**Background**

A maker of flat-packed kitchens needs a corner base cabinet for the inside corner where two runs of 600 mm deep cabinets meet. On ordinary shelves, pots at the back of such a corner are out of reach. Sales are expected at 50,000 a year, and the factory cost, packed, should stay under 130 euros.

**Goals**

- Two levels of storage, each turning a full circle on its own.
- On each level, 0.33 m² or more of clear area inside an edge guard at least 50 mm high that takes a 40 N push.
- 10 kg on each level, even all at one edge, which then sinks 8 mm at most.
- Pots 240 mm tall lift in and out below, and 150 mm tall above. The upper level can be reset over at least 100 mm.
- Each level finds its home position by feel and leaves it at under 20 N at the edge.
- The front follows both neighbouring front lines with gaps of 1 to 4 mm, and opens without touching the neighbours' fronts.
- The turning parts also suit a frame 100 mm taller.
- A household can assemble it with ordinary hand tools.

**Constraints**

- At most 880 mm along each wall, measured from the face of the wall rails.
- Neighbouring frames run from 80 to 780 mm above the floor, with fronts standing 18 mm ahead of them. The worktop's underside is at 783 mm.
- The worktop brings 800 N.
- The wall rails are centred 721 mm above the floor, within 5 mm, and take sliding M6 screws.
- Either end may be exposed. The toe space is at least 70 mm deep and closed behind.
- Mass 55 kg at most.
- Fittings follow the 32 mm system, so that they can be bought from several makers.
- Damp kitchen air and wet wiping. EN 14749 applies.
- Handles are sold separately.

## Design

**Bringing the far corner to the user**

1. **An L made from two boxes.** From the inner corner of the opening to the far inside corner is about 830 mm, too far to reach, so the storage has to turn. The frame measures 875 x 878 mm: a long box 600 deep and a wing on its front. A one-piece L-shaped bottom would waste the cut-out and need a carton over 850 mm wide. Two rectangular bottoms, 839 x 597 and 597 x 257 mm, nest and pack flat.

2. **Notched trays.** A full disc must stay behind the shut front. With 10 mm clearance its radius is about 334 mm, which leaves 0.31 m² inside a guard and around the centre: too little. A 790 mm disc with a quarter cut out gives about 0.37 m². It clears the walls by 24.5 mm or more, but its notch must face the front before the door shuts. Fixing the door to the trays would solve that, but they could no longer turn separately.

**Keeping a one-sided load level**

3. **16 mm trays on wide hubs.** The worst load is 100 N just inside the guard, 378 mm from the axis: 37.8 N·m. Beyond a 210 mm hub the tray overhangs 290 mm. As a strip 300 mm wide, with a modulus of 3,000 MPa, it sinks 100 x 290³ / (3 x 3,000 x 102,400) = 2.6 mm. A 12 mm board would sink 6.3 mm and, with the pole's share added, miss the 8 mm by 2 mm. Held only by the 112 mm cap, the 16 mm tray would sink 4.2 mm and leave almost nothing in hand. The notch's edges lie 80 mm off the axis, so its corner is at least 113 mm out and the hub stays covered. The cost target favours routed MDF over a large moulding.

4. **Two bearing lands.** Hub and cap touch the pole on 10 mm lands, 108 mm between centres. The tilt puts 37,800 / 108 = 350 N on each, or 1.4 MPa. The weight runs on a flat acetal face of about 1,600 mm²: 160 N, tray included, gives 0.10 MPa.

5. **A standing pole, held at the top.** A pole fixed only at its foot would pass 76 N·m into the floor board when both trays lean one way. That is about 560 N on each of two screws with 10 mm of thread in MDF. A 2.5 mm steel stay from the front rail cuts this to a side force of 75,600 / 653 = 116 N and leaves the top open. The pole is 25 x 1.2 mm steel tube. Trays loaded on opposite sides bend it most: 37.8 N·m over about 348 mm³ at a pin hole is 109 MPa, against a 235 MPa yield.

6. **Heights by pin and by telescope.** The upper tray's carrier sits on a 6 mm cross pin, with four pole holes at 50 mm pitch. A 22 mm extension bolts into the pole's top, and its second hole suits the frame that is 100 mm taller. It also drops out of the way while the stay is fitted.

7. **A home that clicks.** A sprung plunger rises 1.5 mm into a hollow in the hub. Its spring gives 16 N at home and 22 N pressed down. With friction of 0.2, the 35° nose needs about 2 N at the rim. Bearing friction adds 1.7 N for a spread load and about 6 N for a one-sided one.

8. **A wire guard.** A 5 mm steel wire runs 60 mm above the tray on ten posts. The longest plain span is 298 mm. Even as a simple beam, 40 N gives 40 x 298 / 4 / 12.3 = 242 MPa, below the wire's 355 MPa.

**Opening a front that turns a corner**

9. **Two leaves, hung from one end.** Leaves hung separately from both ends would block fronts on both sides when open, and their corner gap would depend on two sets of hinges. Here corner hinges join the leaves and let the outer one fold 60° toward the inner one. Wide-angle hinges swing the pair up to 153° and carry the inner leaf round the neighbour's front.

**A frame that a household can square up**

10. **One upright, used three times.** All three uprights are the same 18 mm panel, bored alike top and bottom, which serves the cost target. Twenty cams draw the joints tight, twenty dowels align them, and nailed 3 mm backs hold them square. Rails replace a full top: they save about 6 kg and let the trays in.

11. **Floor and walls.** Eight adjustable legs carry the cabinet. Three brackets hold it to the wall rails, and their upright slots give the screws 6.7 mm each way. Four plinth boards close the front and both ends. Ten 3 mm steel spacers bring the worktop to its level.

**Making 50,000 a year**

- Frame, leaves and trays: MDF, cut, routed and bored, then painted on faces and edges. Paint follows the trays' curved edges as easily as straight ones. Blind holes keep at least 3 mm of board.
- Hubs, caps, posts and top bush: moulded polyamide. Socket, carrier and plungers: moulded acetal, which slides dry against polyamide. Bracket covers and plinth clips: moulded polypropylene. All need draft and thin, even walls.
- Plinth boards and corner trims: extruded PVC, sawn to length.
- Pole and extension: sawn, drilled and zinc-plated tube, the pole also notched at its foot. Guard: bent wire, plated.
- Brackets, stay and spacers: stamped steel, one thickness each. Mats: die-cut EPDM.
- Detent springs: coiled stainless wire.
- Bought: cams, bolts, dowels, screws, a nut, nails, a pin, hinges, legs, bumpers and crimp sleeves.

**Putting it together**

1. Fit bolts and brackets to the uprights. Join the long bottom and long rails to the far side, then the near side, and turn the cams.
2. Nail on the long back. Add the wing's bottom and rails, its end and its back.
3. Fit spacers and legs. Stand the cabinet up, level it, screw it to the wall rails and snap on the covers.
4. Screw down the floor socket with its detent. Build the trays and bring them in aslant through the open top, the upper one with its carrier.
5. Lower the pole through both onto its key. Raise the upper tray and pin it.
6. Drop in the capped extension, fix the stay, raise the extension into it and bolt it.
7. Hang the joined leaves, then push the plinth boards onto the legs. The worktop comes last.

**Against the brief**

- Separate full turns: met, with 24.5 mm at the tightest wall.
- Clear area: met, about 0.37 m².
- Guard: met on height, the wire's top being 61.5 mm above the mat. The 40 N push is to be tested.
- 10 kg at one edge, 8 mm sink: not shown yet. The sum gives about 6.3 mm, but leaves out the flex of hub and cap, the tray's free edge beside the notch and the creep of MDF under a standing load. These must be worked out against the 1.7 mm left; if they take more, the tray or hub must be stiffened. The tray bends 2.6 mm. The 0.3 mm play on the pole, over the 98 mm between the lands' inner ends, adds 0.3 x 378 / 98 = 1.2 mm. With the trays loaded on opposite sides, and the upper one in its top hole, the pole bends by 37,800 x 400 / (210,000 x 6,370) = 0.0113 rad between them. The point midway stands 274 mm up the 653 mm between the pole's supports, so the lower tray gets (653 - 274) / 653 = 58% of that, or about 2.5 mm at its edge.
- Pots: met outside the hub, with 266 mm above the lower posts and 163 mm above the upper ones.
- Upper level reset: met, 150 mm.
- Home position: about 4 to 8 N calculated, to be tested. The plunger's play may take up to 0.5 mm of its 1.5 mm lift.
- Front gaps: met, 1.5 mm at the edges and 2.9 mm across the corner, between the rounded edges.
- Opening clear of neighbours: missed. The inner leaf should pass by about 2 mm, but the outer leaf lands on the neighbour's face before the hinges reach 153°. It has no roller and is folded by hand. A stop must end the swing at about 90°. The outer leaf's hinged edge would then stand 252 mm ahead of the neighbour's face, and the leaf, 254 mm wide, would run back at 30° to the inner one. Its free edge would stay 252 - 254 x cos 30° = 32 mm off that face, and a handle 40 mm proud would take at most 20 mm of this. The open door would stand about 300 mm into the room. The stop's form and its strength against a pull on the open leaves are to be worked out.
- Taller frame: met by the extension's second hole.
- Hand tools: met with a screwdriver, hammer, spanner and hex key.
- Bay: met, 875.6 x 878.6 mm over the nail heads.
- Frame and worktop heights: met, 80, 780 and 783 mm.
- Worktop load: 80 N a spacer on average, to be tested. The program's loads, 1,000 N here and 120 N on each tray, leave a margin over the brief.
- Wall rails: met, 6.7 mm of adjustment each way.
- Toe space: met, 82 mm deep, with plinth boards behind it and under both ends.
- Exposed ends: met, the end panels being painted outside and bored only from inside, 12 mm into 18.
- Mass: met, 51 kg, of which the boards are about 44.
- 32 mm system fittings: met by the cams, dowels, hinge cups and side holes. The holes run at 32 mm pitch, the front row 37 mm in, and the carcass hinges' cross plates take two of that row. Hinge arms on holes 14 and 46 mm from the front edge would miss it. The door's path follows the hinge's own pivots, so each make is to be tried on a sample door before it is chosen.
- Damp and EN 14749: to be tested. MDF swells wherever its paint is broken, and the nails break it: their holes must be sealed or a moisture-resistant grade used.
- Cost: not costed. The common upright, paired tray parts and single plinth section serve it.

Other weak spots, still open: frame screws and bolts hold in only 10 to 11 mm of board, the back nails hold by friction alone, so the wing's back could shift, and the snap ledges on posts and covers are small. The wing's back needs screws instead of nails, and the hold of the other fixings has to be worked out against their loads.

**Open points**

- The touching door holds up the cabinet's release: the model below doesn't have its stop yet.
- The sums, changes and tests named above and the costing also come before release.

design.py (build123d, millimetres) builds the pieces and their assembly, and ends with product, the parts list, where each made piece names the folder of its shop programs. Its other words: bodies: what moves as one, the first standing still; joins: how the copies of a body hold; joints: a tree, each at 0 in the pose drawn; holds_by: the pair that keeps a setting, or hand, or load; lifts_off: kept on by its weight, or free to be pulled out; stops: copies that meet at the end of a range; loops: pins that close a linkage; followers: pushed along until they touch; springs: their two ends; order: each copy with the way it comes from, and how far; show: about six seconds of the product at work; carries: the load of its use; yearly: how many are made in a year; spec: the ratings, loads, sizes and flows of such a product; aside: pushed off its place meanwhile. Part 1 of 2:

FILE: design.py
"""Corner base cabinet with a bifold door and a two-tray carousel."""
from cmath import phase, rect
from itertools import pairwise
from math import acos, copysign, degrees, radians, tan

from build123d import *


# Carcass: a long box along y, and a wing on its front
LENGTH, DEPTH, HEIGHT, LEG_H = 875, 600, 700, 80
BOARD, BACK = 18, 3
TOP, FLOOR = LEG_H + HEIGHT, LEG_H + BOARD
SPAN, WING_SPAN = LENGTH - 2 * BOARD, LENGTH - DEPTH - BOARD
WING_REAR = LENGTH + BACK  # the wing's back laps over the far side
WING_FRONT = WING_REAR - DEPTH
RAIL_W, WORKTOP_HOLE = 88, 6
REBATE, BACK_PLAY, BACK_LAP, NAIL_END, NAIL_PITCH = 12, 0.5, 18, 80, 180

# Board fittings of the 32 mm system; a seat is a cam and a dowel, measured from the rear
GRID, CAM_IN, CAM_SET = 32, 37, 34
PILOT_D, DOWEL_D, CAM_D = 5, 8, 15
BOLT_D, BOLT_PILOT, BOLT_MOUTH = 6, 4.5, 1  # a cam bolt's thread and its pilot; on a face, that lies under a 5 mm mouth this deep
BORE_DEPTH, CAM_DEPTH, BOLT_BORE, DOWEL_BORE = 12, 13.5, 30, 20
REAR_SEAT = (BACK + CAM_IN, BACK + CAM_IN + GRID)
MID_SEAT = (274, 274 + GRID)
FRONT_SEAT = (DEPTH - CAM_IN, DEPTH - CAM_IN - GRID)
SEATS = [REAR_SEAT, MID_SEAT, FRONT_SEAT]
SHELF_END = 46  # 5 mm holes for shelf pins and hinge plates start this far from either end
SHELF_ROWS = [DEPTH - CAM_IN - n * GRID for n in (15, 7, 0)]

# Worktop spacers
SPACER_L, SPACER_W, SPACER_T, SPACER_R = 40, 18, 3, 1.5
SPACER_HOLE, SPACER_SINK = 3, 5
SPACER_REAR, SPACER_RAIL, SPACER_FRONT_Y, SPACER_WING_X = 28, 110, 237, 697

# Hanger brackets and their covers
COVER_LEG, COVER_H, COVER_T, COVER_WALL = 62, 80, 8, 1.6
HANGER_DROP = BOARD + 1 + COVER_H / 2
HANGER_LEG, HANGER_H, HANGER_T = 54, 72, 2
HANGER_HOLE, HANGER_PITCH, SCREW_HOLE = 32, 40, 6.6
WALL_SLOT = (20, SCREW_HOLE)  # upright, for levelling; its M6 button head screw slides along the wall rail
HOOK_WINDOW, HOOK_T, BARB, BARB_SLOPE, PRY_NOTCH = 10, 1.4, 0.5, 0.8, (3, 14)
HOOK_Z = (HANGER_PITCH + HOOK_WINDOW) / 2
WINDOW = (66, 22)  # in the backs, behind each bracket

# Plinth
TOE, PLINTH_H, PLINTH_T, PLINTH_WALL = 82, 79, 10, 1.5
TRACK_H, TRACK_T, TRACK_LIP = 30.8, 2.8, 3
TRIM_LEG, TRIM_T = 16, 1
TRIM_GAP, TRIM_JAW, TRIM_GRIP = 12.5, 19, 0.15
TOE_X, TOE_Y = DEPTH - TOE, WING_FRONT + TOE
LEG_D, SPIGOT_D, LEG_IN, LEG_REAR, LEG_SEAM = 32, 15, 50, 110, 25
LEG_PLATE, LEG_SCREW = 3, 28
CLIP_H, CLIP_WALL, CLIP_MOUTH, CLIP_FOOT, CLIP_FOOT_T = 10, 3.5, 29, 30, 2.2
LEGS = [(LEG_REAR, LEG_IN), (TOE_X - LEG_IN, LEG_IN), (TOE_X - LEG_IN, TOE_Y + LEG_IN),
        (LEG_REAR, LENGTH - LEG_IN), (TOE_X - LEG_IN, LENGTH - LEG_IN), (DEPTH + LEG_SEAM, TOE_Y + LEG_IN),
        (LENGTH - LEG_IN, TOE_Y + LEG_IN), (LENGTH - LEG_IN, WING_REAR - LEG_REAR)]
NEAR_PLINTH, FRONT_PLINTH = TOE_X - TRIM_GAP, TOE_Y + LEG_IN + CLIP_FOOT - TRIM_GAP
WING_PLINTH, END_PLINTH = LENGTH - TRIM_GAP - TOE_X + TRIM_T, 495

# Door
LEAF_T, GAP, LEAF_EDGE = 16, 1.5, 1
BUMPER_T, BUMPER_IN = 2, 50
LEAF_H = HEIGHT - 2 * GAP
FOLD_X, FOLD_Y = DEPTH + BUMPER_T + LEAF_T, WING_FRONT - BUMPER_T - LEAF_T
INNER_W, OUTER_W = FOLD_Y - 2 * GAP, LENGTH - FOLD_X - 2 * GAP
HINGE_Z = [LEG_H + SHELF_END + GRID // 2, TOP - SHELF_END - GRID // 2]  # midway between two holes
CUP_D, CUP_DEPTH, CUP_IN, CUP_SCREW_IN, CUP_SCREWS = 35, 13, 22.5, 28, 52  # 35 mm hinge cup, 52/5.5 pattern
LINK_W, LINK_T, LINK_GAP, LINK_PLAY, RIVET_D = 7, 1.2, 10, 0.1, 3
CHEEKS = [LINK_GAP / 2 + n * (LINK_T + LINK_PLAY) for n in range(5)]  # the hinges' links nest, each one outside the last
ARM_H, ARM_SCREW, HINGE_PLATE = 2 * (CHEEKS[3] - LINK_PLAY), 44, 2
# Seven-pivot carcass hinge, shut, from the side's outer front corner
CRANK_PIN, GUIDE_PIN, CROSS_PIN, LEVER_TAIL, CRANK_TIP = (-6, 24), (-27, 24), (-30, 48), (-56, 45), (-49, 63)
LEVER_TIP, TIE_TIP, SWING_STOP = (-2, 31), (-7, 44), (-36, 30.5)
AJAR, SWING = 62, 114  # turn of its guide link: the door then stands at 63 and at 153 degrees
# Four-pivot corner hinge, square, from the corner of the show faces; each link runs from the cup's horn to the arm
FRONT_LINK, REAR_LINK, FOLD_STOPS = ((36, 52), (8, 21)), ((7, 49), (-4, 15)), [(-1.5, 39.1), (17.1, 40.8)]
FOLD = 41  # turn of the front link: the outer leaf folds by 60 degrees

# Carousel
AXIS = ((BACK + LENGTH - BOARD) / 2, LENGTH / 2)
TRAY_R, TRAY_T, NOTCH, TIP_R, THROAT_R = 395, 16, 80, 45, 30
TRAY_Z = [158, 508]
MAT_T, MAT_IN = 1, 20
MAT_HOLE, MAT_SLIT = 116, 2
WIRE_D, WIRE_IN, WIRE_H = 5, 14, 60
SEAM, WIRE_GAP, SLEEVE_L = (210, WIRE_IN - NOTCH, 0), 1, 40
POST_BASE, POST_WAIST, POST_TOP, POST_H = (12, 16), (9.5, 12.5), (8, 10.5), 64
POST_IN, POST_PITCH, POSTS_ON_NOTCH = 13, 46, (130, 295)
POST_SLOT, POST_MOUTH, POST_WALL = (15, 10), 4.5, 2.3
PEG, PEG_H, PEG_NOSE, PEG_CORE = (14.7, 9.7), TRAY_T + 0.3, 3.5, (6.2, 3.6)
PEG_LEG, PEG_SLIT, PEG_BARB = 2, 1.8, 0.75
POLE_D, POLE_WALL, POLE_L = 25, 1.2, 630
SLIDER_D, SLIDER_WALL, SLIDER_L, LOCK_Z = 22, 1.5, 170, 700
EXTEND = 100  # a second hole, for the frame that is 800 high
PIN_D, PIN_L, PIN_DROP, PIN_PITCH, PIN_HOLE, LOCK_HOLE = 6, 45, 6, 50, 6.1, 5.2
PIN_OFF, KEY_W, KEY_H = 2, 6, 10  # a pin off centre and a key: carrier and pole fit one way only
WALL, RIB, DRAFT, ROOT_R, POLE_BORE, LAND = 3, 2.2, 0.6, 1, POLE_D + 0.3, 10  # mouldings
BEARING_D, BEARING_H, SOCKET_D, SOCKET_SCREW_R = 54, 18, 86, 34
HUB_D, HUB_FOOT, HUB_RIM, HUB_H, HUB_RIBS = 210, 82, 8, TRAY_Z[0] - FLOOR - BEARING_H, 12
CAP_D, CAP_H, CAP_SPIGOT, TRAY_HOLE = 112, 60, 8, 32
SPIGOT_R = TRAY_HOLE / 2 - 0.15
HUB_SCREW_R, HUB_SCREW_L, HUB_SCREW_HOLE, BOSS_D, BOSS_HOLE = 48, 38, 4.5, 9, 3.4
HUB_SCREW_END = HUB_H + TRAY_T + WALL - HUB_SCREW_L
HUB_SCREW_ANGLES, SOCKET_SCREW_ANGLES = (0, 90, 180, 300), (45, 135, 225, 300)  # one is out of step, so they fit one way only
DETENT_R, DETENT_LIFT, DETENT_ANGLE, PLUNGER_D, PLUNGER_TIP, PLUNGER_L = 33, 1.5, 35, 11, 5, 14
SPRING_D, SPRING_WIRE, SPRING_COILS, SPRING_FREE = 7, 0.9, 7, 18.5  # 16 N at home, 22 N off it
POCKET_DEPTH, PLUNGER_ROOF = BEARING_H - WALL, 2.5
GATE_FLAT = 0.6  # along the plunger: it keeps the gate's vestige off the pocket's wall
SPRING_L = POCKET_DEPTH + DETENT_LIFT - PLUNGER_ROOF
STAY_W, STAY_T, STAY_L, STAY_CRANK, STAY_DROP, STAY_ANGLE = 56, 2.5, 162, 92, 8, 25
STAY_CORNERS, STAY_END = (24, 5), 14
STAY_SCREWS = [(STAY_L - STAY_END - x, y) for x in (GRID, 0) for y in (-GRID / 2, GRID / 2)]
BUSH_D, BUSH_NECK, BUSH_H, BUSH_FLANGE, BUSH_WALL, POLE_LIFT = 26, 25.8, 12, 34, 2, 0.5
POLE_Z, STAY_Z = FLOOR + WALL, TOP - BOARD - STAY_DROP
BEARING_Z = [z - HUB_H for z in TRAY_Z]
PIN_Z = BEARING_Z[1] - PIN_DROP
POLE_HOLES = [(PIN_HOLE, PIN_OFF, PIN_Z + n * PIN_PITCH - POLE_Z) for n in (-2, -1, 0, 1)] + [(LOCK_HOLE, 0, LOCK_Z - POLE_Z)]
SLIDER_Z = STAY_Z - SLIDER_L
SLIDER_HOLES = [(LOCK_HOLE, 0, LOCK_Z - SLIDER_Z - z) for z in (0, EXTEND)]

ON_FLOOR = (Align.CENTER, Align.CENTER, Align.MIN)
HANGING = (Align.CENTER, Align.CENTER, Align.MAX)

# Where the panels stand. Each is drawn flat, x from its rear edge, its bored face up.
SIDES = [Location(Plane((0, 0, TOP), (1, 0, 0), (0, 1, 0))),
         Location(Plane((0, LENGTH, LEG_H), (1, 0, 0), (0, -1, 0))),
         Location(Plane((LENGTH, WING_REAR, LEG_H), (0, -1, 0), (-1, 0, 0)))]
LONG_BOTTOM = Location((0, LENGTH - BOARD, FLOOR), (180, 0, 0))
WING_BOTTOM = Location(Plane((LENGTH - BOARD, WING_REAR, FLOOR), (0, -1, 0), (0, 0, -1)))
LONG_RAILS = Location((0, BOARD, TOP - BOARD))
WING_RAILS = [Location((DEPTH, WING_REAR, TOP - BOARD), -90), Location((LENGTH - BOARD, WING_FRONT - BACK, TOP - BOARD), 90)]
LONG_BACK = Location(Plane((0, BOARD - REBATE + BACK_PLAY, LEG_H), (0, 1, 0), (1, 0, 0)))
WING_BACK = Location(Plane((DEPTH - BACK_LAP, WING_REAR, LEG_H), (1, 0, 0), (0, -1, 0)))
LONG_BACK_W = SPAN + 2 * (REBATE - BACK_PLAY)
WING_BACK_W = BACK_LAP + WING_SPAN + REBATE - BACK_PLAY
HANGERS = [side * Location((BACK, y, BOARD), (90, 0, 0))
           for side, y in zip(SIDES, (HANGER_DROP, HEIGHT - HANGER_DROP, HEIGHT - HANGER_DROP))]
POLE = Pos(*AXIS)


def on_face(points, z=BOARD):
    return [Pos(x, y, z) for x, y in points]


def on_ends(xs, span):
    """Places on both ends of a cross panel, z pointing out of the board."""
    return [Location((x, y, BOARD / 2), (tilt, 0, 0)) for x in xs for y, tilt in ((0, 90), (span, -90))]


def round_axis(radius, angles):
    return [Rot(Z=angle) * Pos(radius) for angle in angles]


def seen_from(panel, places):
    return [panel.inverse() * place for place in places]


def cam_bores(seats, span):
    return [(CAM_D, CAM_DEPTH, on_face((cam, y) for cam, _ in seats for y in (CAM_SET, span - CAM_SET))),
            (DOWEL_D, BOLT_BORE, on_ends([cam for cam, _ in seats], span)),
            (DOWEL_D, DOWEL_BORE, on_ends([dowel for _, dowel in seats], span))]


def rail_bores(seat, span):
    screw_set = CAM_SET + GRID
    return cam_bores([seat], span) + [(WORKTOP_HOLE, BOARD, on_face((seat[0], y) for y in (screw_set, span - screw_set)))]


def wing_bores(panel, seats, z):
    """Bores in a front edge of the long box, for the wing's bolts and dowels."""
    return [(d, BORE_DEPTH, seen_from(panel, [Location((DEPTH, WING_REAR - seat[n], z), (0, 90, 0)) for seat in seats]))
            for n, d in enumerate((BOLT_PILOT, DOWEL_D))]


def leg_bores(panel, seats):
    return [(SPIGOT_D, CAM_DEPTH, seen_from(panel, seats)),
            (PILOT_D, BORE_DEPTH, seen_from(panel, [seat * Pos(LEG_SCREW) for seat in seats]))]


# Bores of each panel: diameter, depth, places
JOINT_LINES = (BOARD / 2, HEIGHT - BOARD / 2)
SIDE_BOLTS = on_face((cam, y) for y in JOINT_LINES for cam, _ in SEATS)
SIDE_BORES = [  # alike top and bottom, so that one panel serves as near side, far side and wing end
    (PILOT_D, BORE_DEPTH, on_face((x, y) for x in SHELF_ROWS for y in range(SHELF_END, HEIGHT - SHELF_END + 1, GRID))),
    (BOLT_PILOT, BORE_DEPTH, SIDE_BOLTS), (PILOT_D, BOLT_MOUTH, SIDE_BOLTS),
    (PILOT_D, BORE_DEPTH, on_face((BACK + HANGER_HOLE, y + s * HANGER_PITCH / 2) for y in (HANGER_DROP, HEIGHT - HANGER_DROP) for s in (-1, 1))),
    (DOWEL_D, BORE_DEPTH, on_face((dowel, y) for y in JOINT_LINES for _, dowel in SEATS))]
SOCKET_HOLES = [POLE * Pos(Z=FLOOR) * hole for hole in round_axis(SOCKET_SCREW_R, SOCKET_SCREW_ANGLES)]
STAY_HOLES = [POLE * Location((x, y, TOP - BOARD), (180, 0, 0)) for x, y in STAY_SCREWS]
LEG_PLACES = [Location((x, y), 180 if x == LENGTH - LEG_IN else 0) for x, y in LEGS]
LEG_SEATS = [leg * Location((0, 0, LEG_H), (180, 0, 0)) for leg in LEG_PLACES]
LONG_BOTTOM_BORES = (cam_bores(SEATS, SPAN) + wing_bores(LONG_BOTTOM, SEATS, LEG_H + BOARD / 2)
                     + leg_bores(LONG_BOTTOM, [seat for seat in LEG_SEATS if seat.position.X < DEPTH])
                     + [(PILOT_D, BORE_DEPTH, seen_from(LONG_BOTTOM, SOCKET_HOLES))])
WING_BOTTOM_BORES = cam_bores(SEATS, WING_SPAN) + leg_bores(WING_BOTTOM, [seat for seat in LEG_SEATS if seat.position.X > DEPTH])
REAR_RAIL_BORES = rail_bores(REAR_SEAT, SPAN)
FRONT_RAIL_BORES = rail_bores(FRONT_SEAT, SPAN) + wing_bores(LONG_RAILS, [REAR_SEAT, FRONT_SEAT], TOP - BOARD / 2) + [
    (PILOT_D, BORE_DEPTH, seen_from(LONG_RAILS, STAY_HOLES))]
WING_RAIL_BORES = rail_bores(REAR_SEAT, WING_SPAN)
LEAF_HINGE_Y = [z - LEG_H - GAP for z in HINGE_Z]
INNER_LEAF_BORES = [
    (CUP_D, CUP_DEPTH, on_face([(x, y) for x in (CUP_IN, INNER_W - CUP_IN) for y in LEAF_HINGE_Y], LEAF_T)),
    (PILOT_D, BORE_DEPTH, on_face([(x, y + s * CUP_SCREWS / 2) for x in (CUP_SCREW_IN, INNER_W - CUP_SCREW_IN)
                                   for y in LEAF_HINGE_Y for s in (-1, 1)], LEAF_T))]
OUTER_LEAF_BORES = [(PILOT_D, BORE_DEPTH, on_face([(ARM_SCREW - GAP + x, y) for x in (0, GRID) for y in LEAF_HINGE_Y], LEAF_T))]
HUB_HOLES = round_axis(HUB_SCREW_R, HUB_SCREW_ANGLES)
TRAY_BORES = [(TRAY_HOLE, TRAY_T, [Pos(Z=TRAY_T)]), (HUB_SCREW_HOLE, TRAY_T, [Pos(Z=TRAY_T) * hole for hole in HUB_HOLES])]
WINDOW_PLACES = [hanger * Pos(Y=HANGER_HOLE) for hanger in HANGERS]
LONG_WINDOWS = [tuple(place.position)[:2] for place in seen_from(LONG_BACK, WINDOW_PLACES[:2])]
WING_WINDOWS = [tuple(place.position)[:2] for place in seen_from(WING_BACK, WINDOW_PLACES[2:])]
# Posts on a tray, x pointing outward: six round the rim, two on each edge of the notch
POSTS = round_axis(TRAY_R - POST_IN, [135 + (n - 2.5) * POST_PITCH for n in range(6)]) + [
    place for x in POSTS_ON_NOTCH for place in (Location((x, POST_IN - NOTCH), -90), Location((NOTCH - POST_IN, -x)))]


def drill(bores):
    for diameter, depth, places in bores:
        with Locations(*places):
            Hole(diameter / 2, depth)


def cross_panel(rear, front, span, bores):
    with BuildPart() as panel:
        with Locations((rear, 0)):
            Box(front - rear, span, BOARD, align=Align.MIN)
        drill(bores)
    return panel.part


def make_side():
    with BuildPart() as side:
        Box(DEPTH, HEIGHT, BOARD, align=Align.MIN)
        with Locations((0, 0, BOARD - REBATE)):
            Box(BACK, HEIGHT, REBATE, align=Align.MIN, mode=Mode.SUBTRACT)
        drill(SIDE_BORES)
    return side.part


def make_long_bottom():
    return cross_panel(BACK, DEPTH, SPAN, LONG_BOTTOM_BORES)


def make_wing_bottom():
    return cross_panel(BACK, DEPTH, WING_SPAN, WING_BOTTOM_BORES)


def make_rear_rail():
    return cross_panel(BACK, BACK + RAIL_W, SPAN, REAR_RAIL_BORES)


def make_front_rail():
    return cross_panel(DEPTH - RAIL_W, DEPTH, SPAN, FRONT_RAIL_BORES)


def make_wing_rail():
    return cross_panel(BACK, BACK + RAIL_W, WING_SPAN, WING_RAIL_BORES)


def back_panel(width, windows):
    with BuildPart() as back:
        with BuildSketch():
            Rectangle(width, HEIGHT, align=Align.MIN)
            with Locations(*windows):
                SlotOverall(*WINDOW, rotation=90, mode=Mode.SUBTRACT)
        extrude(amount=BACK)
    return back.part


def make_long_back():
    return back_panel(LONG_BACK_W, LONG_WINDOWS)


def make_wing_back():
    return back_panel(WING_BACK_W, WING_WINDOWS)


def make_spacer():
    with BuildPart() as spacer:
        with BuildSketch():
            RectangleRounded(SPACER_L, SPACER_W, SPACER_R)
        extrude(amount=SPACER_T)
        with Locations((0, 0, SPACER_T)):
            CounterSinkHole(SPACER_HOLE / 2, SPACER_SINK / 2, counter_sink_angle=90)
    return spacer.part


def make_hanger():
    """Angle in a rear corner: x runs along the side, y along the back."""
    with BuildPart() as hanger:
        with BuildSketch() as section:
            Rectangle(HANGER_LEG, HANGER_T, align=Align.MIN)
            Rectangle(HANGER_T, HANGER_LEG, align=Align.MIN)
            fillet(section.vertices().sort_by_distance((0, 0, 0))[0], 2 * HANGER_T)
            fillet(section.vertices().sort_by_distance((HANGER_T, HANGER_T, 0))[0], HANGER_T)
        extrude(amount=HANGER_H / 2, both=True)
        tips = [e for e in hanger.edges() if max(e.center().X, e.center().Y) > HANGER_LEG - 0.1 and e.length < HANGER_H]
        fillet(tips, HANGER_T)
        with BuildSketch(Plane.XZ):
            with Locations((HANGER_HOLE, 0)), GridLocations(0, HANGER_PITCH, 1, 2):
                Circle(SCREW_HOLE / 2)
        extrude(amount=-HANGER_T, mode=Mode.SUBTRACT)
        with BuildSketch(Plane.YZ):
            with Locations((HANGER_HOLE, 0)):
                SlotOverall(*WALL_SLOT, rotation=90)
                with GridLocations(0, HANGER_PITCH, 1, 2):
                    RectangleRounded(HOOK_WINDOW + 2, HOOK_WINDOW, 1)
        extrude(amount=HANGER_T, mode=Mode.SUBTRACT)
    return hanger.part


def cover_form(inset=0):
    """The cover's outside or, inset by a wall, its hollow, which is open to the back and to the side."""
    with BuildPart() as form:
        for width, height in ((COVER_LEG, COVER_T), (COVER_T + 1, COVER_LEG)):
            with BuildSketch(Plane.YZ):
                with Locations((-inset, 0)):
                    Rectangle(width, COVER_H - 2 * inset, align=(Align.MIN, Align.CENTER))
            extrude(amount=height - inset, taper=DRAFT)
    return form.part

def make_cover():
    """Two hooks snap into the hanger's windows; their barbs slope both ways, and a fingertip in a notch pulls it off."""
    with BuildPart() as hook:
        with BuildSketch(Plane.YZ.offset(COVER_T - 1)):
            with Locations((HANGER_HOLE, HOOK_Z - HOOK_T / 2)):
                Rectangle(HOOK_WINDOW, HOOK_T)
        extrude(amount=-COVER_T - 1.5, taper=DRAFT)
        with BuildSketch(Plane.XZ.offset(-HANGER_HOLE)):
            Polygon((0, HOOK_Z - 0.5), (0, HOOK_Z), (-BARB_SLOPE, HOOK_Z + BARB), (-BARB_SLOPE - 0.3, HOOK_Z + BARB),
                    (-2.5, HOOK_Z - 0.3), (-2.5, HOOK_Z - 0.5), align=None)
        extrude(amount=HOOK_WINDOW / 2 - 1, both=True)
        mirror(about=Plane.XY)
    with BuildPart() as cover:
        add(cover_form())
        add(cover_form(COVER_WALL), mode=Mode.SUBTRACT)
        with Locations((0, HANGER_HOLE)):
            Box(*PRY_NOTCH, COVER_H, align=(Align.MIN, Align.CENTER, Align.CENTER), mode=Mode.SUBTRACT)
        add(hook.part)
    return cover.part


def plinth_section():
    """Hollow strip, its face at x = 0, with a track for the clips in its back."""
    chamber = (PLINTH_H - TRACK_H) / 2 - 2 * PLINTH_WALL
    edge = (Align.MIN, Align.CENTER)
    with BuildSketch() as section:
        Rectangle(PLINTH_T, PLINTH_H, align=edge)
        with Locations((PLINTH_WALL, 0)):
            Rectangle(PLINTH_T - TRACK_T - 3 * PLINTH_WALL, TRACK_H, align=edge, mode=Mode.SUBTRACT)
            with GridLocations(0, PLINTH_H - chamber - 2 * PLINTH_WALL, 1, 2):
                Rectangle(PLINTH_T - 2 * PLINTH_WALL, chamber, align=edge, mode=Mode.SUBTRACT)
        with Locations((PLINTH_T - PLINTH_WALL - TRACK_T, 0)):
            Rectangle(TRACK_T, TRACK_H, align=edge, mode=Mode.SUBTRACT)
            Rectangle(PLINTH_T, TRACK_H - 2 * TRACK_LIP, align=edge, mode=Mode.SUBTRACT)
    return section.sketch


def plinth(length):
    with BuildPart() as board:
        extrude(plinth_section(), amount=length)
    return board.part


def make_near_plinth():
    return plinth(NEAR_PLINTH)


def make_front_plinth():
    return plinth(FRONT_PLINTH)


def make_wing_plinth():
    return plinth(WING_PLINTH)


def make_end_plinth():
    return plinth(END_PLINTH)


def trim_section():
    """Angle over a plinth corner; each leg and a jaw behind it spring onto a board's end."""
    back = TRIM_T + PLINTH_T
    with BuildSketch() as section:
        Polygon((0, 0), (TRIM_LEG, TRIM_GRIP), (TRIM_LEG, TRIM_T + TRIM_GRIP), (TRIM_T + 0.7, TRIM_T), (back + 0.7, back),
                (TRIM_JAW, back - TRIM_GRIP), (TRIM_JAW, back + TRIM_T - TRIM_GRIP), (back + TRIM_T, back + TRIM_T), align=None)
        mirror(about=Plane((0, 0, 0), z_dir=(1, -1, 0)))
    return section.sketch


def make_corner_trim():
    with BuildPart() as trim:
        extrude(trim_section(), amount=PLINTH_H, dir=(0, 0, 1))
    return trim.part


def make_clip():
    """A C ring round a leg, on a foot that slides in the plinth's track. Turned over, it passes a second clip."""
    reach = LEG_IN - TRIM_T - PLINTH_T + PLINTH_WALL + TRACK_T / 2
    with BuildPart() as clip:
        with BuildSketch():
            Circle(LEG_D / 2 + CLIP_WALL)
            with Locations((0, -reach / 2)), GridLocations(LEG_D / 2, 0, 2, 1):
                Rectangle(CLIP_WALL, reach)
            Circle(LEG_D / 2, mode=Mode.SUBTRACT)
            half = CLIP_MOUTH / 2
            Polygon((-half, 0), (half, 0), (half, 8), (half + 5, 13), (0, LEG_D), (-half - 5, 13), (-half, 8), align=None, mode=Mode.SUBTRACT)
        extrude(amount=CLIP_H, taper=DRAFT)
        with BuildSketch() as foot:
            with Locations((0, -reach)):
                Rectangle(CLIP_FOOT, CLIP_FOOT_T)
        extrude(foot.sketch, amount=CLIP_FOOT / 2 - 1, taper=DRAFT)
        extrude(foot.sketch, amount=-CLIP_FOOT / 2 - 1, taper=DRAFT)
    return clip.part


def leaf(width, bores):
    with BuildPart() as door:
        Box(width, LEAF_H, LEAF_T, align=Align.MIN)
        fillet(door.edges().group_by(Axis.Z)[0], LEAF_EDGE)
        drill(bores)
    return door.part


def make_inner_leaf():
    return leaf(INNER_W, INNER_LEAF_BORES)


def make_outer_leaf():
    return leaf(OUTER_W, OUTER_LEAF_BORES)


def tray_outline(inset=0):
    """Disc with the quarter toward +x, -y cut out."""
    corner = (NOTCH - inset, inset - NOTCH, 0)
    with BuildSketch() as outline:
        with Locations(Rot(Z=-45)):
            Circle(TRAY_R - inset)
        with Locations(corner):
            Rectangle(TRAY_R, TRAY_R, align=(Align.MIN, Align.MAX), mode=Mode.SUBTRACT)
        fillet(outline.vertices().sort_by_distance(corner)[1:], TIP_R - inset)
        fillet(outline.vertices().sort_by_distance(corner)[0], THROAT_R + inset)
    return outline.sketch


def make_tray():
    with BuildPart() as tray:
        extrude(tray_outline(), amount=TRAY_T)
        drill(TRAY_BORES)
        with BuildSketch(Plane.XY.offset(TRAY_T)):
            with Locations(*POSTS):
                SlotOverall(*POST_SLOT, rotation=90)
        extrude(amount=-TRAY_T, mode=Mode.SUBTRACT)
    return tray.part


def mat_outline():
    """Slit from the hole to the notch, so that it comes off the pole for washing."""
    with BuildSketch() as outline:
        add(tray_outline(MAT_IN))
        Circle(MAT_HOLE / 2, mode=Mode.SUBTRACT)
        Rectangle(TRAY_R, MAT_SLIT, rotation=-45, align=(Align.MIN, Align.CENTER), mode=Mode.SUBTRACT)
        fillet([v for v in outline.vertices() if v.X > 0 and abs(v.X + v.Y) < MAT_SLIT], 2 * MAT_SLIT)
    return outline.sketch


def make_mat():
    with BuildPart() as mat:
        extrude(mat_outline(), amount=MAT_T)
    return mat.part


def make_guard():
    """One drawn wire; a crimped sleeve closes it into a ring."""
    path = tray_outline(WIRE_IN).wire()
    with BuildPart() as guard:
        with BuildSketch(path ^ 0):
            Circle(WIRE_D / 2)
        sweep(path=path)
        with Locations(SEAM):
            Box(WIRE_GAP, 2 * WIRE_D, 2 * WIRE_D, mode=Mode.SUBTRACT)
    return guard.part


def post_groove():
    """Seat of the wire, open to the inside between two lips: goods push the wire in, and the ring of posts keeps it."""
    lip = POST_MOUTH / 2
    with BuildSketch(Plane.XZ) as groove:
        with Locations((POST_IN - WIRE_IN, WIRE_H)):
            Circle(WIRE_D / 2 + 0.05)
            Polygon((0, lip), (-1.6, lip), (-4, 3), (-4, -3), (-1.6, -lip), (0, -lip), align=None)
    return groove.sketch


def post_hollow():
    edge = [(POST_BASE[1] / 2 - POST_WALL - 0.4, WALL), (POST_WAIST[1] / 2 - POST_WALL, POST_H / 2), (POST_TOP[1] / 2 - POST_WALL, WIRE_H - WIRE_D)]
    with BuildPart() as hollow:  # the post is cored out from its outer face
        with BuildSketch(Plane.YZ.offset(POST_WALL - POST_WAIST[0] / 2)):
            Polygon(*edge, *[(-y, z) for y, z in reversed(edge)], align=None)
        extrude(amount=4 * POST_BASE[0], taper=-DRAFT)
    return hollow.part


def make_post():
    """The peg's stiff middle takes the rail's side load; a thin leg at each end springs its barb out under the tray."""
    with BuildPart() as post:
        for z, size in ((0, POST_BASE), (POST_H / 2, POST_WAIST), (POST_H, POST_TOP)):
            with BuildSketch(Plane.XY.offset(z)):
                RectangleRounded(*size, 1)
        loft()
        with BuildSketch():
            SlotOverall(*PEG, rotation=90)
        extrude(amount=-PEG_H)
        with BuildSketch(Plane.XY.offset(-PEG_H)):
            SlotOverall(PEG[0] + 2 * PEG_BARB, PEG[1], rotation=90)
        extrude(amount=-PEG_NOSE, taper=15)
        with BuildSketch(Plane.XY.offset(-PEG_H - PEG_NOSE)):
            RectangleRounded(*PEG_CORE, 1)
            with GridLocations(0, PEG[0] - 2 * PEG_LEG - PEG_SLIT, 1, 2):
                Rectangle(POST_BASE[0], PEG_SLIT)
        extrude(amount=PEG_NOSE + PEG_H, taper=DRAFT, mode=Mode.SUBTRACT)
        add(post_hollow(), mode=Mode.SUBTRACT)
        extrude(post_groove(), amount=POST_BASE[1], both=True, mode=Mode.SUBTRACT)
    return post.part


def revolved(section, roots=()):
    """A round moulding from its half section as (radius, z); the corners listed in roots are filleted."""
    with BuildPart() as body:
        with BuildSketch(Plane.XZ) as half:
            Polygon(*section, align=None)
            for n in roots:
                fillet(half.vertices().sort_by_distance((*section[n], 0))[0], ROOT_R)
        revolve(axis=Axis.Z)
    return body.part


def detent_nose(over=0):
    """Outline of the plunger's cone, z = 0 on the thrust face; carried on past its tip, it is the hollow in the hub."""
    slope = tan(radians(DETENT_ANGLE))
    return [(PLUNGER_D / 2, DETENT_LIFT - (PLUNGER_D - PLUNGER_TIP) / 2 * slope), (PLUNGER_TIP / 2 - over / slope, DETENT_LIFT + over)]


def make_hub():
    """Ribbed dish under a tray. Its flat foot runs on the thrust face, and its lowest land on the pole."""
    bore, spigot, foot, rim = POLE_BORE / 2, SPIGOT_R, HUB_FOOT / 2, HUB_D / 2
    top, brim = HUB_H + TRAY_T + CAP_SPIGOT, HUB_H - HUB_RIM
    with BuildPart() as hub:
        with BuildSketch(Plane.XY.offset(1)):
            with PolarLocations((bore + rim) / 2, HUB_RIBS):
                Rectangle(rim - bore - 3, RIB)
            with Locations(*HUB_HOLES):
                Circle(BOSS_D / 2 + 0.4)
        extrude(amount=HUB_H - 1, taper=DRAFT)
        add(turned((foot, 1), (rim - 1, brim + 1), (rim - 1, HUB_H)), mode=Mode.INTERSECT)
        add(revolved([(bore + 0.1, 0), (foot, 0), (rim - 0.2, brim), (rim, HUB_H), (rim - WALL + 0.4, HUB_H), (rim - WALL + 0.2, brim + 1.5),
                      (foot - 0.7, WALL), (spigot + 0.4, WALL), (spigot - 0.2, top), (bore + 0.5, top), (bore, LAND)], roots=[7]))
        with BuildSketch(Plane.XY.offset(HUB_H)):
            with Locations(*HUB_HOLES):
                Circle(BOSS_HOLE / 2)
        extrude(amount=HUB_SCREW_END - HUB_H, taper=DRAFT, mode=Mode.SUBTRACT)
        with BuildSketch():
            with Locations(*HUB_HOLES):
                Circle(BOSS_D / 2 - 2)
        extrude(amount=HUB_SCREW_END, taper=DRAFT, mode=Mode.SUBTRACT)
        with Locations((DETENT_R, 0)):
            add(turned(*detent_nose(0.2)), mode=Mode.SUBTRACT)
    return hub.part


def make_hub_cap():
    """Sits on the hub's spigot and clamps the tray; the land at its top is the upper bearing, which takes a one-sided load."""
    bore, seat, rim = POLE_BORE / 2, SPIGOT_R, CAP_D / 2
    with BuildPart() as cap:
        with BuildSketch(Plane.XY.offset(1)):
            with PolarLocations((bore + rim) / 2, HUB_RIBS, 180 / HUB_RIBS):
                Rectangle(rim - bore, RIB + 0.4)
        extrude(amount=CAP_H, taper=DRAFT)
        add(revolved([(seat + 1, 0), (rim - 2, 0), (rim - 2, WALL), (bore + 2, CAP_H - 1), (bore + 1, CAP_H - 1), (seat + 1, CAP_SPIGOT)]), mode=Mode.INTERSECT)
        add(revolved([(seat, 0), (rim, 0), (rim - 0.1, WALL), (seat + WALL, WALL), (bore + WALL - 0.5, CAP_H), (bore + 0.1, CAP_H),
                      (bore, CAP_H - LAND), (seat - 0.1, CAP_SPIGOT + 1)], roots=[3]))
        with Locations(*HUB_HOLES):
            Hole(HUB_SCREW_HOLE / 2)
    return cap.part


def bearing(bore_top, bore_foot):
    """Thrust face at z = 0 on a sleeve for the pole and a skirt; a pocket beside it guides the detent's plunger."""
    sleeve, skirt, pocket = POLE_BORE / 2 + WALL, BEARING_D / 2, PLUNGER_D / 2 + 0.15
    with BuildPart() as body:
        with BuildSketch(Plane.XY.offset(-BEARING_H)):
            with Locations((DETENT_R, 0)):
                Circle(pocket + WALL - 0.5)
        extrude(amount=BEARING_H - 0.5, taper=DRAFT)
        add(revolved([(bore_top + 1.5, 0), (skirt - 0.2, 0), (skirt, -BEARING_H), (skirt - WALL + 0.4, -BEARING_H), (skirt - WALL + 0.2, -WALL),
                      (sleeve, -WALL), (sleeve - 0.2, -BEARING_H), (bore_foot, -BEARING_H), (bore_top, -1.5)], roots=[4, 5]))
        with BuildSketch():
            with Locations((DETENT_R, 0)):
                Circle(pocket)
        extrude(amount=-POCKET_DEPTH, taper=DRAFT, mode=Mode.SUBTRACT)
    return body.part


def make_carrier():
    """Bearing of the upper tray. A slot between two ribs takes the cross pin, and the skirt keeps the pin in."""
    bore, skirt, half = POLE_BORE / 2, BEARING_D / 2, PIN_D / 2 + 0.1
    with BuildPart() as carrier:
        add(bearing(bore, bore + 0.2))
        with BuildSketch(Plane.XY.offset(-1)):
            with Locations((PIN_OFF, 0)), GridLocations(0, bore + skirt - 1, 1, 2):
                Rectangle(2 * (half + RIB), skirt - bore - WALL)
        extrude(amount=1 - BEARING_H, taper=DRAFT)
        with BuildSketch(Plane.XZ):
            with Locations((PIN_OFF, -PIN_DROP)):
                Circle(half)
                Polygon((half, 0), (-half, 0), (-half - 0.2, -BEARING_H), (half + 0.2, -BEARING_H), align=None)
        slot = extrude(amount=skirt, both=True, mode=Mode.PRIVATE)
        add(slot & turned((PIN_L / 2 + 1.3, -BEARING_H), (PIN_L / 2 + 1.1, 0)), mode=Mode.SUBTRACT)
    return carrier.part


def make_socket():
    """Bearing of the lower tray. The pole stands on its floor, and a key enters the notch in the pole's end."""
    bore, skirt = POLE_BORE / 2, BEARING_D / 2
    with BuildPart() as socket:
        add(bearing(bore + 0.2, bore))
        with BuildSketch(Plane.XY.offset(-BEARING_H)):
            Circle(SOCKET_D / 2)
            Circle(skirt - 1, mode=Mode.SUBTRACT)
            Circle(bore + 1)
        extrude(amount=WALL, taper=DRAFT)
        with BuildSketch(Plane.XY.offset(WALL - BEARING_H)):
            with Locations((bore - 0.5, 0)):
                Rectangle(2 * POLE_WALL, KEY_W - 0.2)
        extrude(amount=KEY_H, taper=DRAFT)
        with Locations(*round_axis(SOCKET_SCREW_R, SOCKET_SCREW_ANGLES)):
            Hole(SCREW_HOLE / 2)
    return socket.part


def make_plunger():
    """Its spring presses its nose into the hub's hollow when the tray's notch faces the door."""
    foot, roof, bore = DETENT_LIFT - PLUNGER_L, DETENT_LIFT - PLUNGER_ROOF, SPRING_D / 2 + 0.2
    rim, shoulder = detent_nose()[0]
    with BuildPart() as plunger:
        add(revolved([(bore + 0.15, foot), (rim - 0.13, foot), *detent_nose(), (0, DETENT_LIFT), (0, roof), (bore, roof)]))
        split(bisect_by=Plane((rim - GATE_FLAT, 0, shoulder), z_dir=(1, 0, -tan(radians(DRAFT)))), keep=Keep.BOTTOM)
    return plunger.part


def make_detent_spring():
    return tube(SPRING_D, SPRING_WIRE, SPRING_L, [])


def tube(diameter, wall, length, holes):
    with BuildPart() as pipe:
        with BuildSketch():
            Circle(diameter / 2)
            Circle(diameter / 2 - wall, mode=Mode.SUBTRACT)
        extrude(amount=length)
        for d, x, z in holes:
            with Locations(Location((x, 0, z), (90, 0, 0))):
                Hole(d / 2)
    return pipe.part


def make_pole():
    with BuildPart() as pole:
        add(tube(POLE_D, POLE_WALL, POLE_L, POLE_HOLES))
        with BuildSketch(Plane.YZ):
            SlotCenterToCenter(2 * KEY_H, KEY_W, rotation=90)
        extrude(amount=POLE_D, mode=Mode.SUBTRACT)
    return pole.part


def make_pole_extension():
    return tube(SLIDER_D, SLIDER_WALL, SLIDER_L, SLIDER_HOLES)


def make_stay():
    """Cranked strip from the front rail to the top of the pole."""
    low, high = -STAY_T / 2, STAY_DROP - STAY_T / 2
    with BuildPart() as stay:
        with BuildSketch(Plane.XZ):
            with BuildLine():
                FilletPolyline((-STAY_W / 2, low), (STAY_CRANK - STAY_DROP / tan(radians(STAY_ANGLE)), low),
                               (STAY_CRANK, high), (STAY_L, high), radius=1.5 * STAY_T)
            trace(line_width=STAY_T)
        extrude(amount=STAY_W / 2, both=True)
        for end, radius in zip((0, -1), STAY_CORNERS):
            fillet(stay.edges().filter_by(Axis.Z).group_by(Axis.X)[end], radius)
        Hole(BUSH_D / 2)
        with Locations(*STAY_SCREWS):
            Hole(SCREW_HOLE / 2)
    return stay.part


def make_bush():
    """Cap on the pole's top. Its neck enters the stay from below, and its flange keeps the pole down on its key."""
    bore, neck, rim, ledge = SLIDER_D / 2 + 0.05, BUSH_NECK / 2, BUSH_FLANGE / 2, -STAY_T - POLE_LIFT
    return revolved([(0, BUSH_WALL), (neck - 1, BUSH_WALL), (neck - 0.1, 0.5), (neck, ledge), (rim - 0.1, ledge), (rim, ledge - BUSH_WALL),
                     (neck + 0.3, ledge - BUSH_WALL), (neck + 0.2, -BUSH_H), (bore + 0.12, -BUSH_H), (bore, 0), (0, 0)], roots=[6])


# Bought fittings
def turned(*profile):
    """A solid round piece from its outline, as (radius, z)."""
    return revolved([(0, profile[0][1]), *profile, (0, profile[-1][1])])


def recessed(fitting, z, across, depth):
    """The fitting with a cross recess in its top."""
    with BuildPart() as head:
        add(fitting)
        with Locations((0, 0, z)), PolarLocations(0, 2, 0, 180):
            Box(across, across / 5, depth, align=HANGING, mode=Mode.SUBTRACT)
    return head.part


def make_cam():
    """Locked, the bolt coming from -y; half a turn back, the gate in its wall frees the bolt's head."""
    with BuildPart() as cam:  # the spiral ramp that draws the bolt tight is drawn round
        add(recessed(turned((CAM_D / 2 - 0.15, -CAM_DEPTH), (CAM_D / 2 - 0.15, -0.6), (CAM_D / 2 - 0.6, 0)), 0, 9, 3))
        with Locations((0, 0, -CAM_DEPTH)):
            Cylinder(4.05, 8.2, align=ON_FLOOR, mode=Mode.SUBTRACT)
            Box(7, CAM_D, 8.2, align=(Align.CENTER, Align.MIN, Align.MIN), mode=Mode.SUBTRACT)
        with Locations((-1.9, 0, -BOARD / 2)):
            Box(CAM_D, CAM_D, 3.8, align=(Align.MIN, Align.CENTER, Align.CENTER), mode=Mode.SUBTRACT)
        with Locations((0, 0, -BOARD / 2)):
            Cylinder(4.6, 3.8, mode=Mode.SUBTRACT)
    return cam.part


def make_cam_bolt():
    head = CAM_SET - 3
    return turned((2.2, -11), (BOLT_D / 2, -10), (BOLT_D / 2, 0), (3.85, 0), (3.85, head - 6), (1.8, head - 6), (1.8, head), (3.25, head), (3.25, head + 3))


def make_dowel():
    return turned((3, -11), (DOWEL_D / 2, -10), (DOWEL_D / 2, 18), (3, 19))  # without the flutes that grip its bores


def make_euro_screw():
    return recessed(turned((2.2, -13), (3.15, -12), (3.15, 0), (4.5, 0), (4.5, 1.5), (3.5, 2.5)), 2.5, 5, 2)


def make_hub_screw():
    return recessed(turned((0.4, -HUB_SCREW_L), (2.1, 3.4 - HUB_SCREW_L), (2.1, 0), (4, 0), (4, 2), (2.6, 3.5)), 3.5, 4.4, 2.5)


def make_back_nail():
    return turned((0.1, -16), (0.8, -14), (0.8, 0), (2, 0), (2, 0.6))


def make_spacer_nail():
    return turned((0.1, -16), (1, -14), (1, -1.5), (SPACER_SINK / 2, 0))


def make_pin():
    return turned((2.4, 0), (PIN_D / 2, 0.6), (PIN_D / 2, PIN_L - 0.6), (2.4, PIN_L))


def make_lock_screw():
    """A cross bolt through both tubes; it is only run up snug, and the nut's nylon ring locks it."""
    return recessed(turned((1.9, -35), (2.5, -34.4), (2.5, 0), (4.75, 0), (4.75, 1.7), (2.85, 3.7)), 3.7, 4.9, 2.7)


def make_lock_nut():
    with BuildPart() as nut:
        with BuildSketch():
            RegularPolygon(4, 6, major_radius=False)
        extrude(amount=4.7)
        Cylinder(3.5, 6.2, align=ON_FLOOR)
        Hole(2.5)
    return nut.part


def make_guard_sleeve():
    return tube(WIRE_D + 1.5, 0.75, SLEEVE_L, [])  # as crimped


def make_bumper():
    return turned((4.3, -BUMPER_T), (5, -1), (5, 0))


def make_leg():
    """Screw foot, stem, and a deep head that reaches under the side; a spigot locates it and a screw holds it."""
    stem, spigot, plate = LEG_D / 2, SPIGOT_D / 2 - 0.25, LEG_H - LEG_PLATE
    with BuildPart() as leg:  # the foot screws in and out to level the cabinet; it is drawn as one with the stem
        add(turned((22, 0), (22, 8), (12, 10), (12, 18), (stem, 18), (stem, plate - 20), (38, plate - 3), (38, LEG_H),
                   (spigot, LEG_H), (spigot, LEG_H + 11), (spigot - 1, LEG_H + 12)))
        with Locations(Location((LEG_SCREW, 0, 0), (180, 0, 0))):
            CounterBoreHole(SCREW_HOLE / 2, 5, plate)
    return leg.part

def hinge_cup():
    """Cup with two ears, on a leaf's inner face at z = 0; the leaf's edge lies toward -x."""
    with BuildPart() as cup:
        Cylinder(CUP_D / 2 - 0.25, CUP_DEPTH - 0.5, align=HANGING)
        with BuildSketch():
            with Locations((CUP_SCREW_IN - CUP_IN, 0)):
                SlotCenterToCenter(CUP_SCREWS, 13, rotation=90)
                with GridLocations(0, CUP_SCREWS, 1, 2):
                    Circle(SCREW_HOLE / 2, mode=Mode.SUBTRACT)
            Rectangle(CUP_D, ARM_H + 2, mode=Mode.SUBTRACT)
        extrude(amount=HINGE_PLATE - 0.5)
    return cup.part


def hinge_strip(*path):
    with BuildSketch() as strip:
        for a, b in pairwise(map(Vector, path)):
            SlotCenterPoint((a + b) / 2, b, LINK_W)
    return strip.sketch


def hinge_link(outline, layer, pins=(), eyes=()):
    """Two pressed cheeks. Its shouldered pins, as (place, layer), reach out to the link that they join; its eyes take the pins of others."""
    with BuildPart() as link:
        with BuildSketch(Plane.XY.offset(CHEEKS[layer])):
            add(outline)
            for eye in eyes:
                with Locations(eye):
                    Circle((RIVET_D + LINK_PLAY) / 2, mode=Mode.SUBTRACT)
        extrude(amount=LINK_T)
        mirror(about=Plane.XY)
        for pin, reach in pins:
            with Locations(pin):
                Cylinder(RIVET_D / 2, 2 * (CHEEKS[reach] + LINK_T))
                if reach > layer:
                    Cylinder(RIVET_D / 2 + 0.3, 2 * (CHEEKS[reach] - LINK_PLAY))
    return link.part


# Cups and arms in each hinge's own frame, with the door shut
CARCASS_CUP = Location(Plane((BUMPER_T, GAP + CUP_IN, 0), (0, 1, 0), (-1, 0, 0)))
CARCASS_ARM = Location((-CAM_IN, BOARD, 0), (-90, 0, 0))
CORNER_CUP = Location(Plane((-LEAF_T, -GAP - CUP_IN, 0), (0, -1, 0), (-1, 0, 0)))
CORNER_ARM = Location((ARM_SCREW + GRID / 2, LEAF_T, 0), (-90, 0, 0))


def make_carcass_hinge_arm():
    """A channel on a cross plate, which takes two holes of the side's front row."""
    cheek = Polygon((-58, BOARD), (-2, BOARD), (-2, 28), (-31, 28), (-58, 22), align=None)
    with BuildPart() as arm:
        with Locations(CARCASS_ARM):
            Box(42, 2 * (CHEEKS[4] + LINK_T), HINGE_PLATE, align=ON_FLOOR)
            Box(14, GRID + 14, HINGE_PLATE, align=ON_FLOOR)
            with GridLocations(0, GRID, 1, 2):
                Hole(SCREW_HOLE / 2)
        add(hinge_link(cheek, 4, eyes=[CRANK_PIN, GUIDE_PIN]))
    return arm.part


def make_carcass_hinge_crank():
    return hinge_link(hinge_strip(CRANK_PIN, CROSS_PIN, CRANK_TIP), 1, [(CRANK_PIN, 4), (CROSS_PIN, 2)], [CRANK_TIP])


def make_carcass_hinge_guide():
    """Its third pin lands on the arm's cheeks and ends the swing."""
    return hinge_link(hinge_strip(GUIDE_PIN, LEVER_TAIL), 0, [(GUIDE_PIN, 4), (LEVER_TAIL, 2), (SWING_STOP, 4)])


def make_carcass_hinge_lever():
    """It crosses the crank like a scissor blade."""
    return hinge_link(hinge_strip(LEVER_TAIL, CROSS_PIN, LEVER_TIP), 2, [(LEVER_TIP, 3)], [LEVER_TAIL, CROSS_PIN])


def make_carcass_hinge_tie():
    return hinge_link(hinge_strip(CRANK_TIP, TIE_TIP), 0, [(CRANK_TIP, 1), (TIE_TIP, 3)])


def make_carcass_hinge_cup():
    with BuildPart() as cup:
        add(CARCASS_CUP * hinge_cup())
        with Locations(CARCASS_CUP):
            Box(26, 2 * CHEEKS[3], CUP_DEPTH - 1.5, align=HANGING, mode=Mode.SUBTRACT)
        add(hinge_link(hinge_strip((5, GAP + CUP_IN), LEVER_TIP, TIE_TIP), 3, eyes=[LEVER_TIP, TIE_TIP]))
    return cup.part


def make_corner_hinge_cup():
    """The cup's horn curves round the door's corner and carries the links and their two stops."""
    with BuildSketch() as horn:
        with BuildLine():
            ThreePointArc((-LEAF_T, -30), (-24, 35), (37, 56))
            Polyline((37, 56), (40, 52), (50, 24), (40, 18), (-12, 20), (-LEAF_T, 10), (-LEAF_T, -30))
        make_face()
        with Locations((10, 32), (25, 45)):
            Rectangle(10, 6, rotation=10, mode=Mode.SUBTRACT)
    with BuildPart() as cup:
        add(CORNER_CUP * hinge_cup())
        add(hinge_link(horn.sketch, 4, [(pin, 4) for pin in (FRONT_LINK[0], REAR_LINK[0], *FOLD_STOPS)]))
        with Locations(FRONT_LINK[0]), Locations((0, 0, CHEEKS[4] + LINK_T), (0, 0, -CHEEKS[4] - LINK_T)):
            Cylinder(RIVET_D, 2 * LINK_T)
    return cup.part


def make_corner_hinge_front_link():
    with BuildPart() as link:
        add(hinge_link(hinge_strip(*FRONT_LINK), 3, [(FRONT_LINK[1], 3)]))
        with Locations(FRONT_LINK[0]):
            Cylinder(LINK_W / 2 - 0.2, 2 * CHEEKS[3])
            Hole((RIVET_D + LINK_PLAY) / 2)
    return link.part


def make_corner_hinge_rear_link():
    return hinge_link(hinge_strip(*REAR_LINK), 3, [(REAR_LINK[1], 3)], [REAR_LINK[0]])


def make_corner_hinge_arm():
    """Arm on its plate, with two screws 32 apart; its nose reaches round the leaf's edge to the links."""
    height, level = 22, FRONT_LINK[1][1]
    with BuildPart() as arm:
        with Locations(CORNER_ARM):
            Box(GRID + 16, ARM_H, height, align=ON_FLOOR)
        chamfer(arm.edges().filter_by(Axis.Z).group_by(Axis.Y)[-1], 3)
        extrude(hinge_strip((ARM_SCREW, level), (-1, level), REAR_LINK[1]), amount=ARM_H / 2, both=True)
        with Locations(CORNER_ARM * Pos(Z=height)), GridLocations(GRID, 0, 2, 1):
            CounterBoreHole(SCREW_HOLE / 2, 5, height - HINGE_PLATE)
        with Locations(FRONT_LINK[1], REAR_LINK[1]):
            Hole((RIVET_D + LINK_PLAY) / 2)
    return arm.part


def knee_joint(start, first, knee, end, second):
    """Two links meet in a knee, and their other ends ride on two parts that have moved: how each link moves."""
    a, k, b = complex(*start), complex(*knee), complex(*end)
    p, q = (complex(*tuple((move * Pos(*pin)).position)[:2]) for move, pin in ((first, start), (second, end)))
    r, s, d = abs(k - a), abs(k - b), abs(q - p)
    now = p + rect(r, phase(q - p) + copysign(acos((r * r + d * d - s * s) / (2 * r * d)), phase((k - a) / (b - a))))
    return [Pos(to.real, to.imag) * Rot(Z=degrees(phase((now - to) / (k - was)))) * Pos(-was.real, -was.imag) for was, to in ((a, p), (b, q))]


# Places of the copies; a fastener's z points out of the work
CROSS_PANELS = [(LONG_BOTTOM, SPAN, SEATS), (LONG_RAILS, SPAN, [REAR_SEAT, FRONT_SEAT]), (WING_BOTTOM, WING_SPAN, SEATS),
                *[(rail, WING_SPAN, [REAR_SEAT]) for rail in WING_RAILS]]
BOLTS, DOWELS = ([panel * end * Rot(X=180) for panel, span, seats in CROSS_PANELS for end in on_ends([s[n] for s in seats], span)] for n in (0, 1))
CAMS = [panel * Location((cam, y, BOARD), turn) for panel, span, seats in CROSS_PANELS for cam, _ in seats
        for y, turn in ((CAM_SET, 0), (span - CAM_SET, 180))]
SPACERS = [Location((x, y, TOP), turn) for x, y, turn in [
    *[(x, y, 0) for y in (BOARD / 2, LENGTH - BOARD / 2) for x in (SPACER_REAR, DEPTH - SPACER_L / 2)],
    *[(LENGTH - BOARD / 2, WING_REAR - x, 90) for x in (SPACER_REAR, DEPTH - SPACER_L / 2)],
    *[(BACK + RAIL_W / 2, y, 0) for y in (SPACER_RAIL, LENGTH - SPACER_RAIL)],
    (DEPTH - CAM_IN, SPACER_FRONT_Y, 0), (SPACER_WING_X, WING_FRONT + CAM_IN, 90)]]
NAIL_YS = range(NAIL_END, HEIGHT, NAIL_PITCH)
BACK_NAILS = [back * Location((x, y), (180, 0, 0)) for back, width, count in ((LONG_BACK, LONG_BACK_W, 5), (WING_BACK, WING_BACK_W, 2))
              for x, y in [(x, y) for x in (REBATE / 2, width - REBATE / 2) for y in NAIL_YS]
              + [((n + 1) * width / (count + 1), y) for y in JOINT_LINES for n in range(count)]]
PLINTHS = [Location(Plane((x, y, PLINTH_H / 2), inward, along)) for x, y, inward, along in (
    (0, TRIM_T, (0, 1, 0), (1, 0, 0)), (TOE_X - TRIM_T, TRIM_GAP, (-1, 0, 0), (0, 1, 0)),
    (TOE_X - TRIM_T, TOE_Y + TRIM_T, (0, 1, 0), (1, 0, 0)), (LENGTH - TRIM_T, TOE_Y + TRIM_GAP, (-1, 0, 0), (0, 1, 0)))]
TRIMS = [Location((TOE_X, 0), 90), Location((LENGTH, TOE_Y), 90)]
CLIP_LEGS = [0, 1, 1, 2, 5, 6, 6, 7]  # two clips a board
CLIPS = [Pos(*LEGS[leg], PLINTH_H / 2) * (Rot(Z=90) * Rot(Y=180) if n // 2 % 2 else Rot()) * Pos(Z=1) for n, leg in enumerate(CLIP_LEGS)]

GUIDE = Pos(*GUIDE_PIN) * Rot(Z=-AJAR) * Pos(*GUIDE_PIN).inverse()
CRANK, LEVER = knee_joint(CRANK_PIN, Pos(), CROSS_PIN, LEVER_TAIL, GUIDE)
TIE, CUP = knee_joint(CRANK_TIP, CRANK, TIE_TIP, LEVER_TIP, LEVER)
DOOR = Pos(DEPTH) * CUP * Pos(-DEPTH)
INNER_LEAF = DOOR * Location(Plane((FOLD_X, GAP, TOP - GAP), (0, 1, 0), (-1, 0, 0)))
OUTER_LEAF = DOOR * Location(Plane((FOLD_X + GAP, FOLD_Y, TOP - GAP), (1, 0, 0), (0, 1, 0)))
CARCASS_HINGES = [Pos(DEPTH, 0, z) for z in HINGE_Z]
CORNER_HINGES = [DOOR * Pos(FOLD_X, FOLD_Y, z) for z in HINGE_Z]
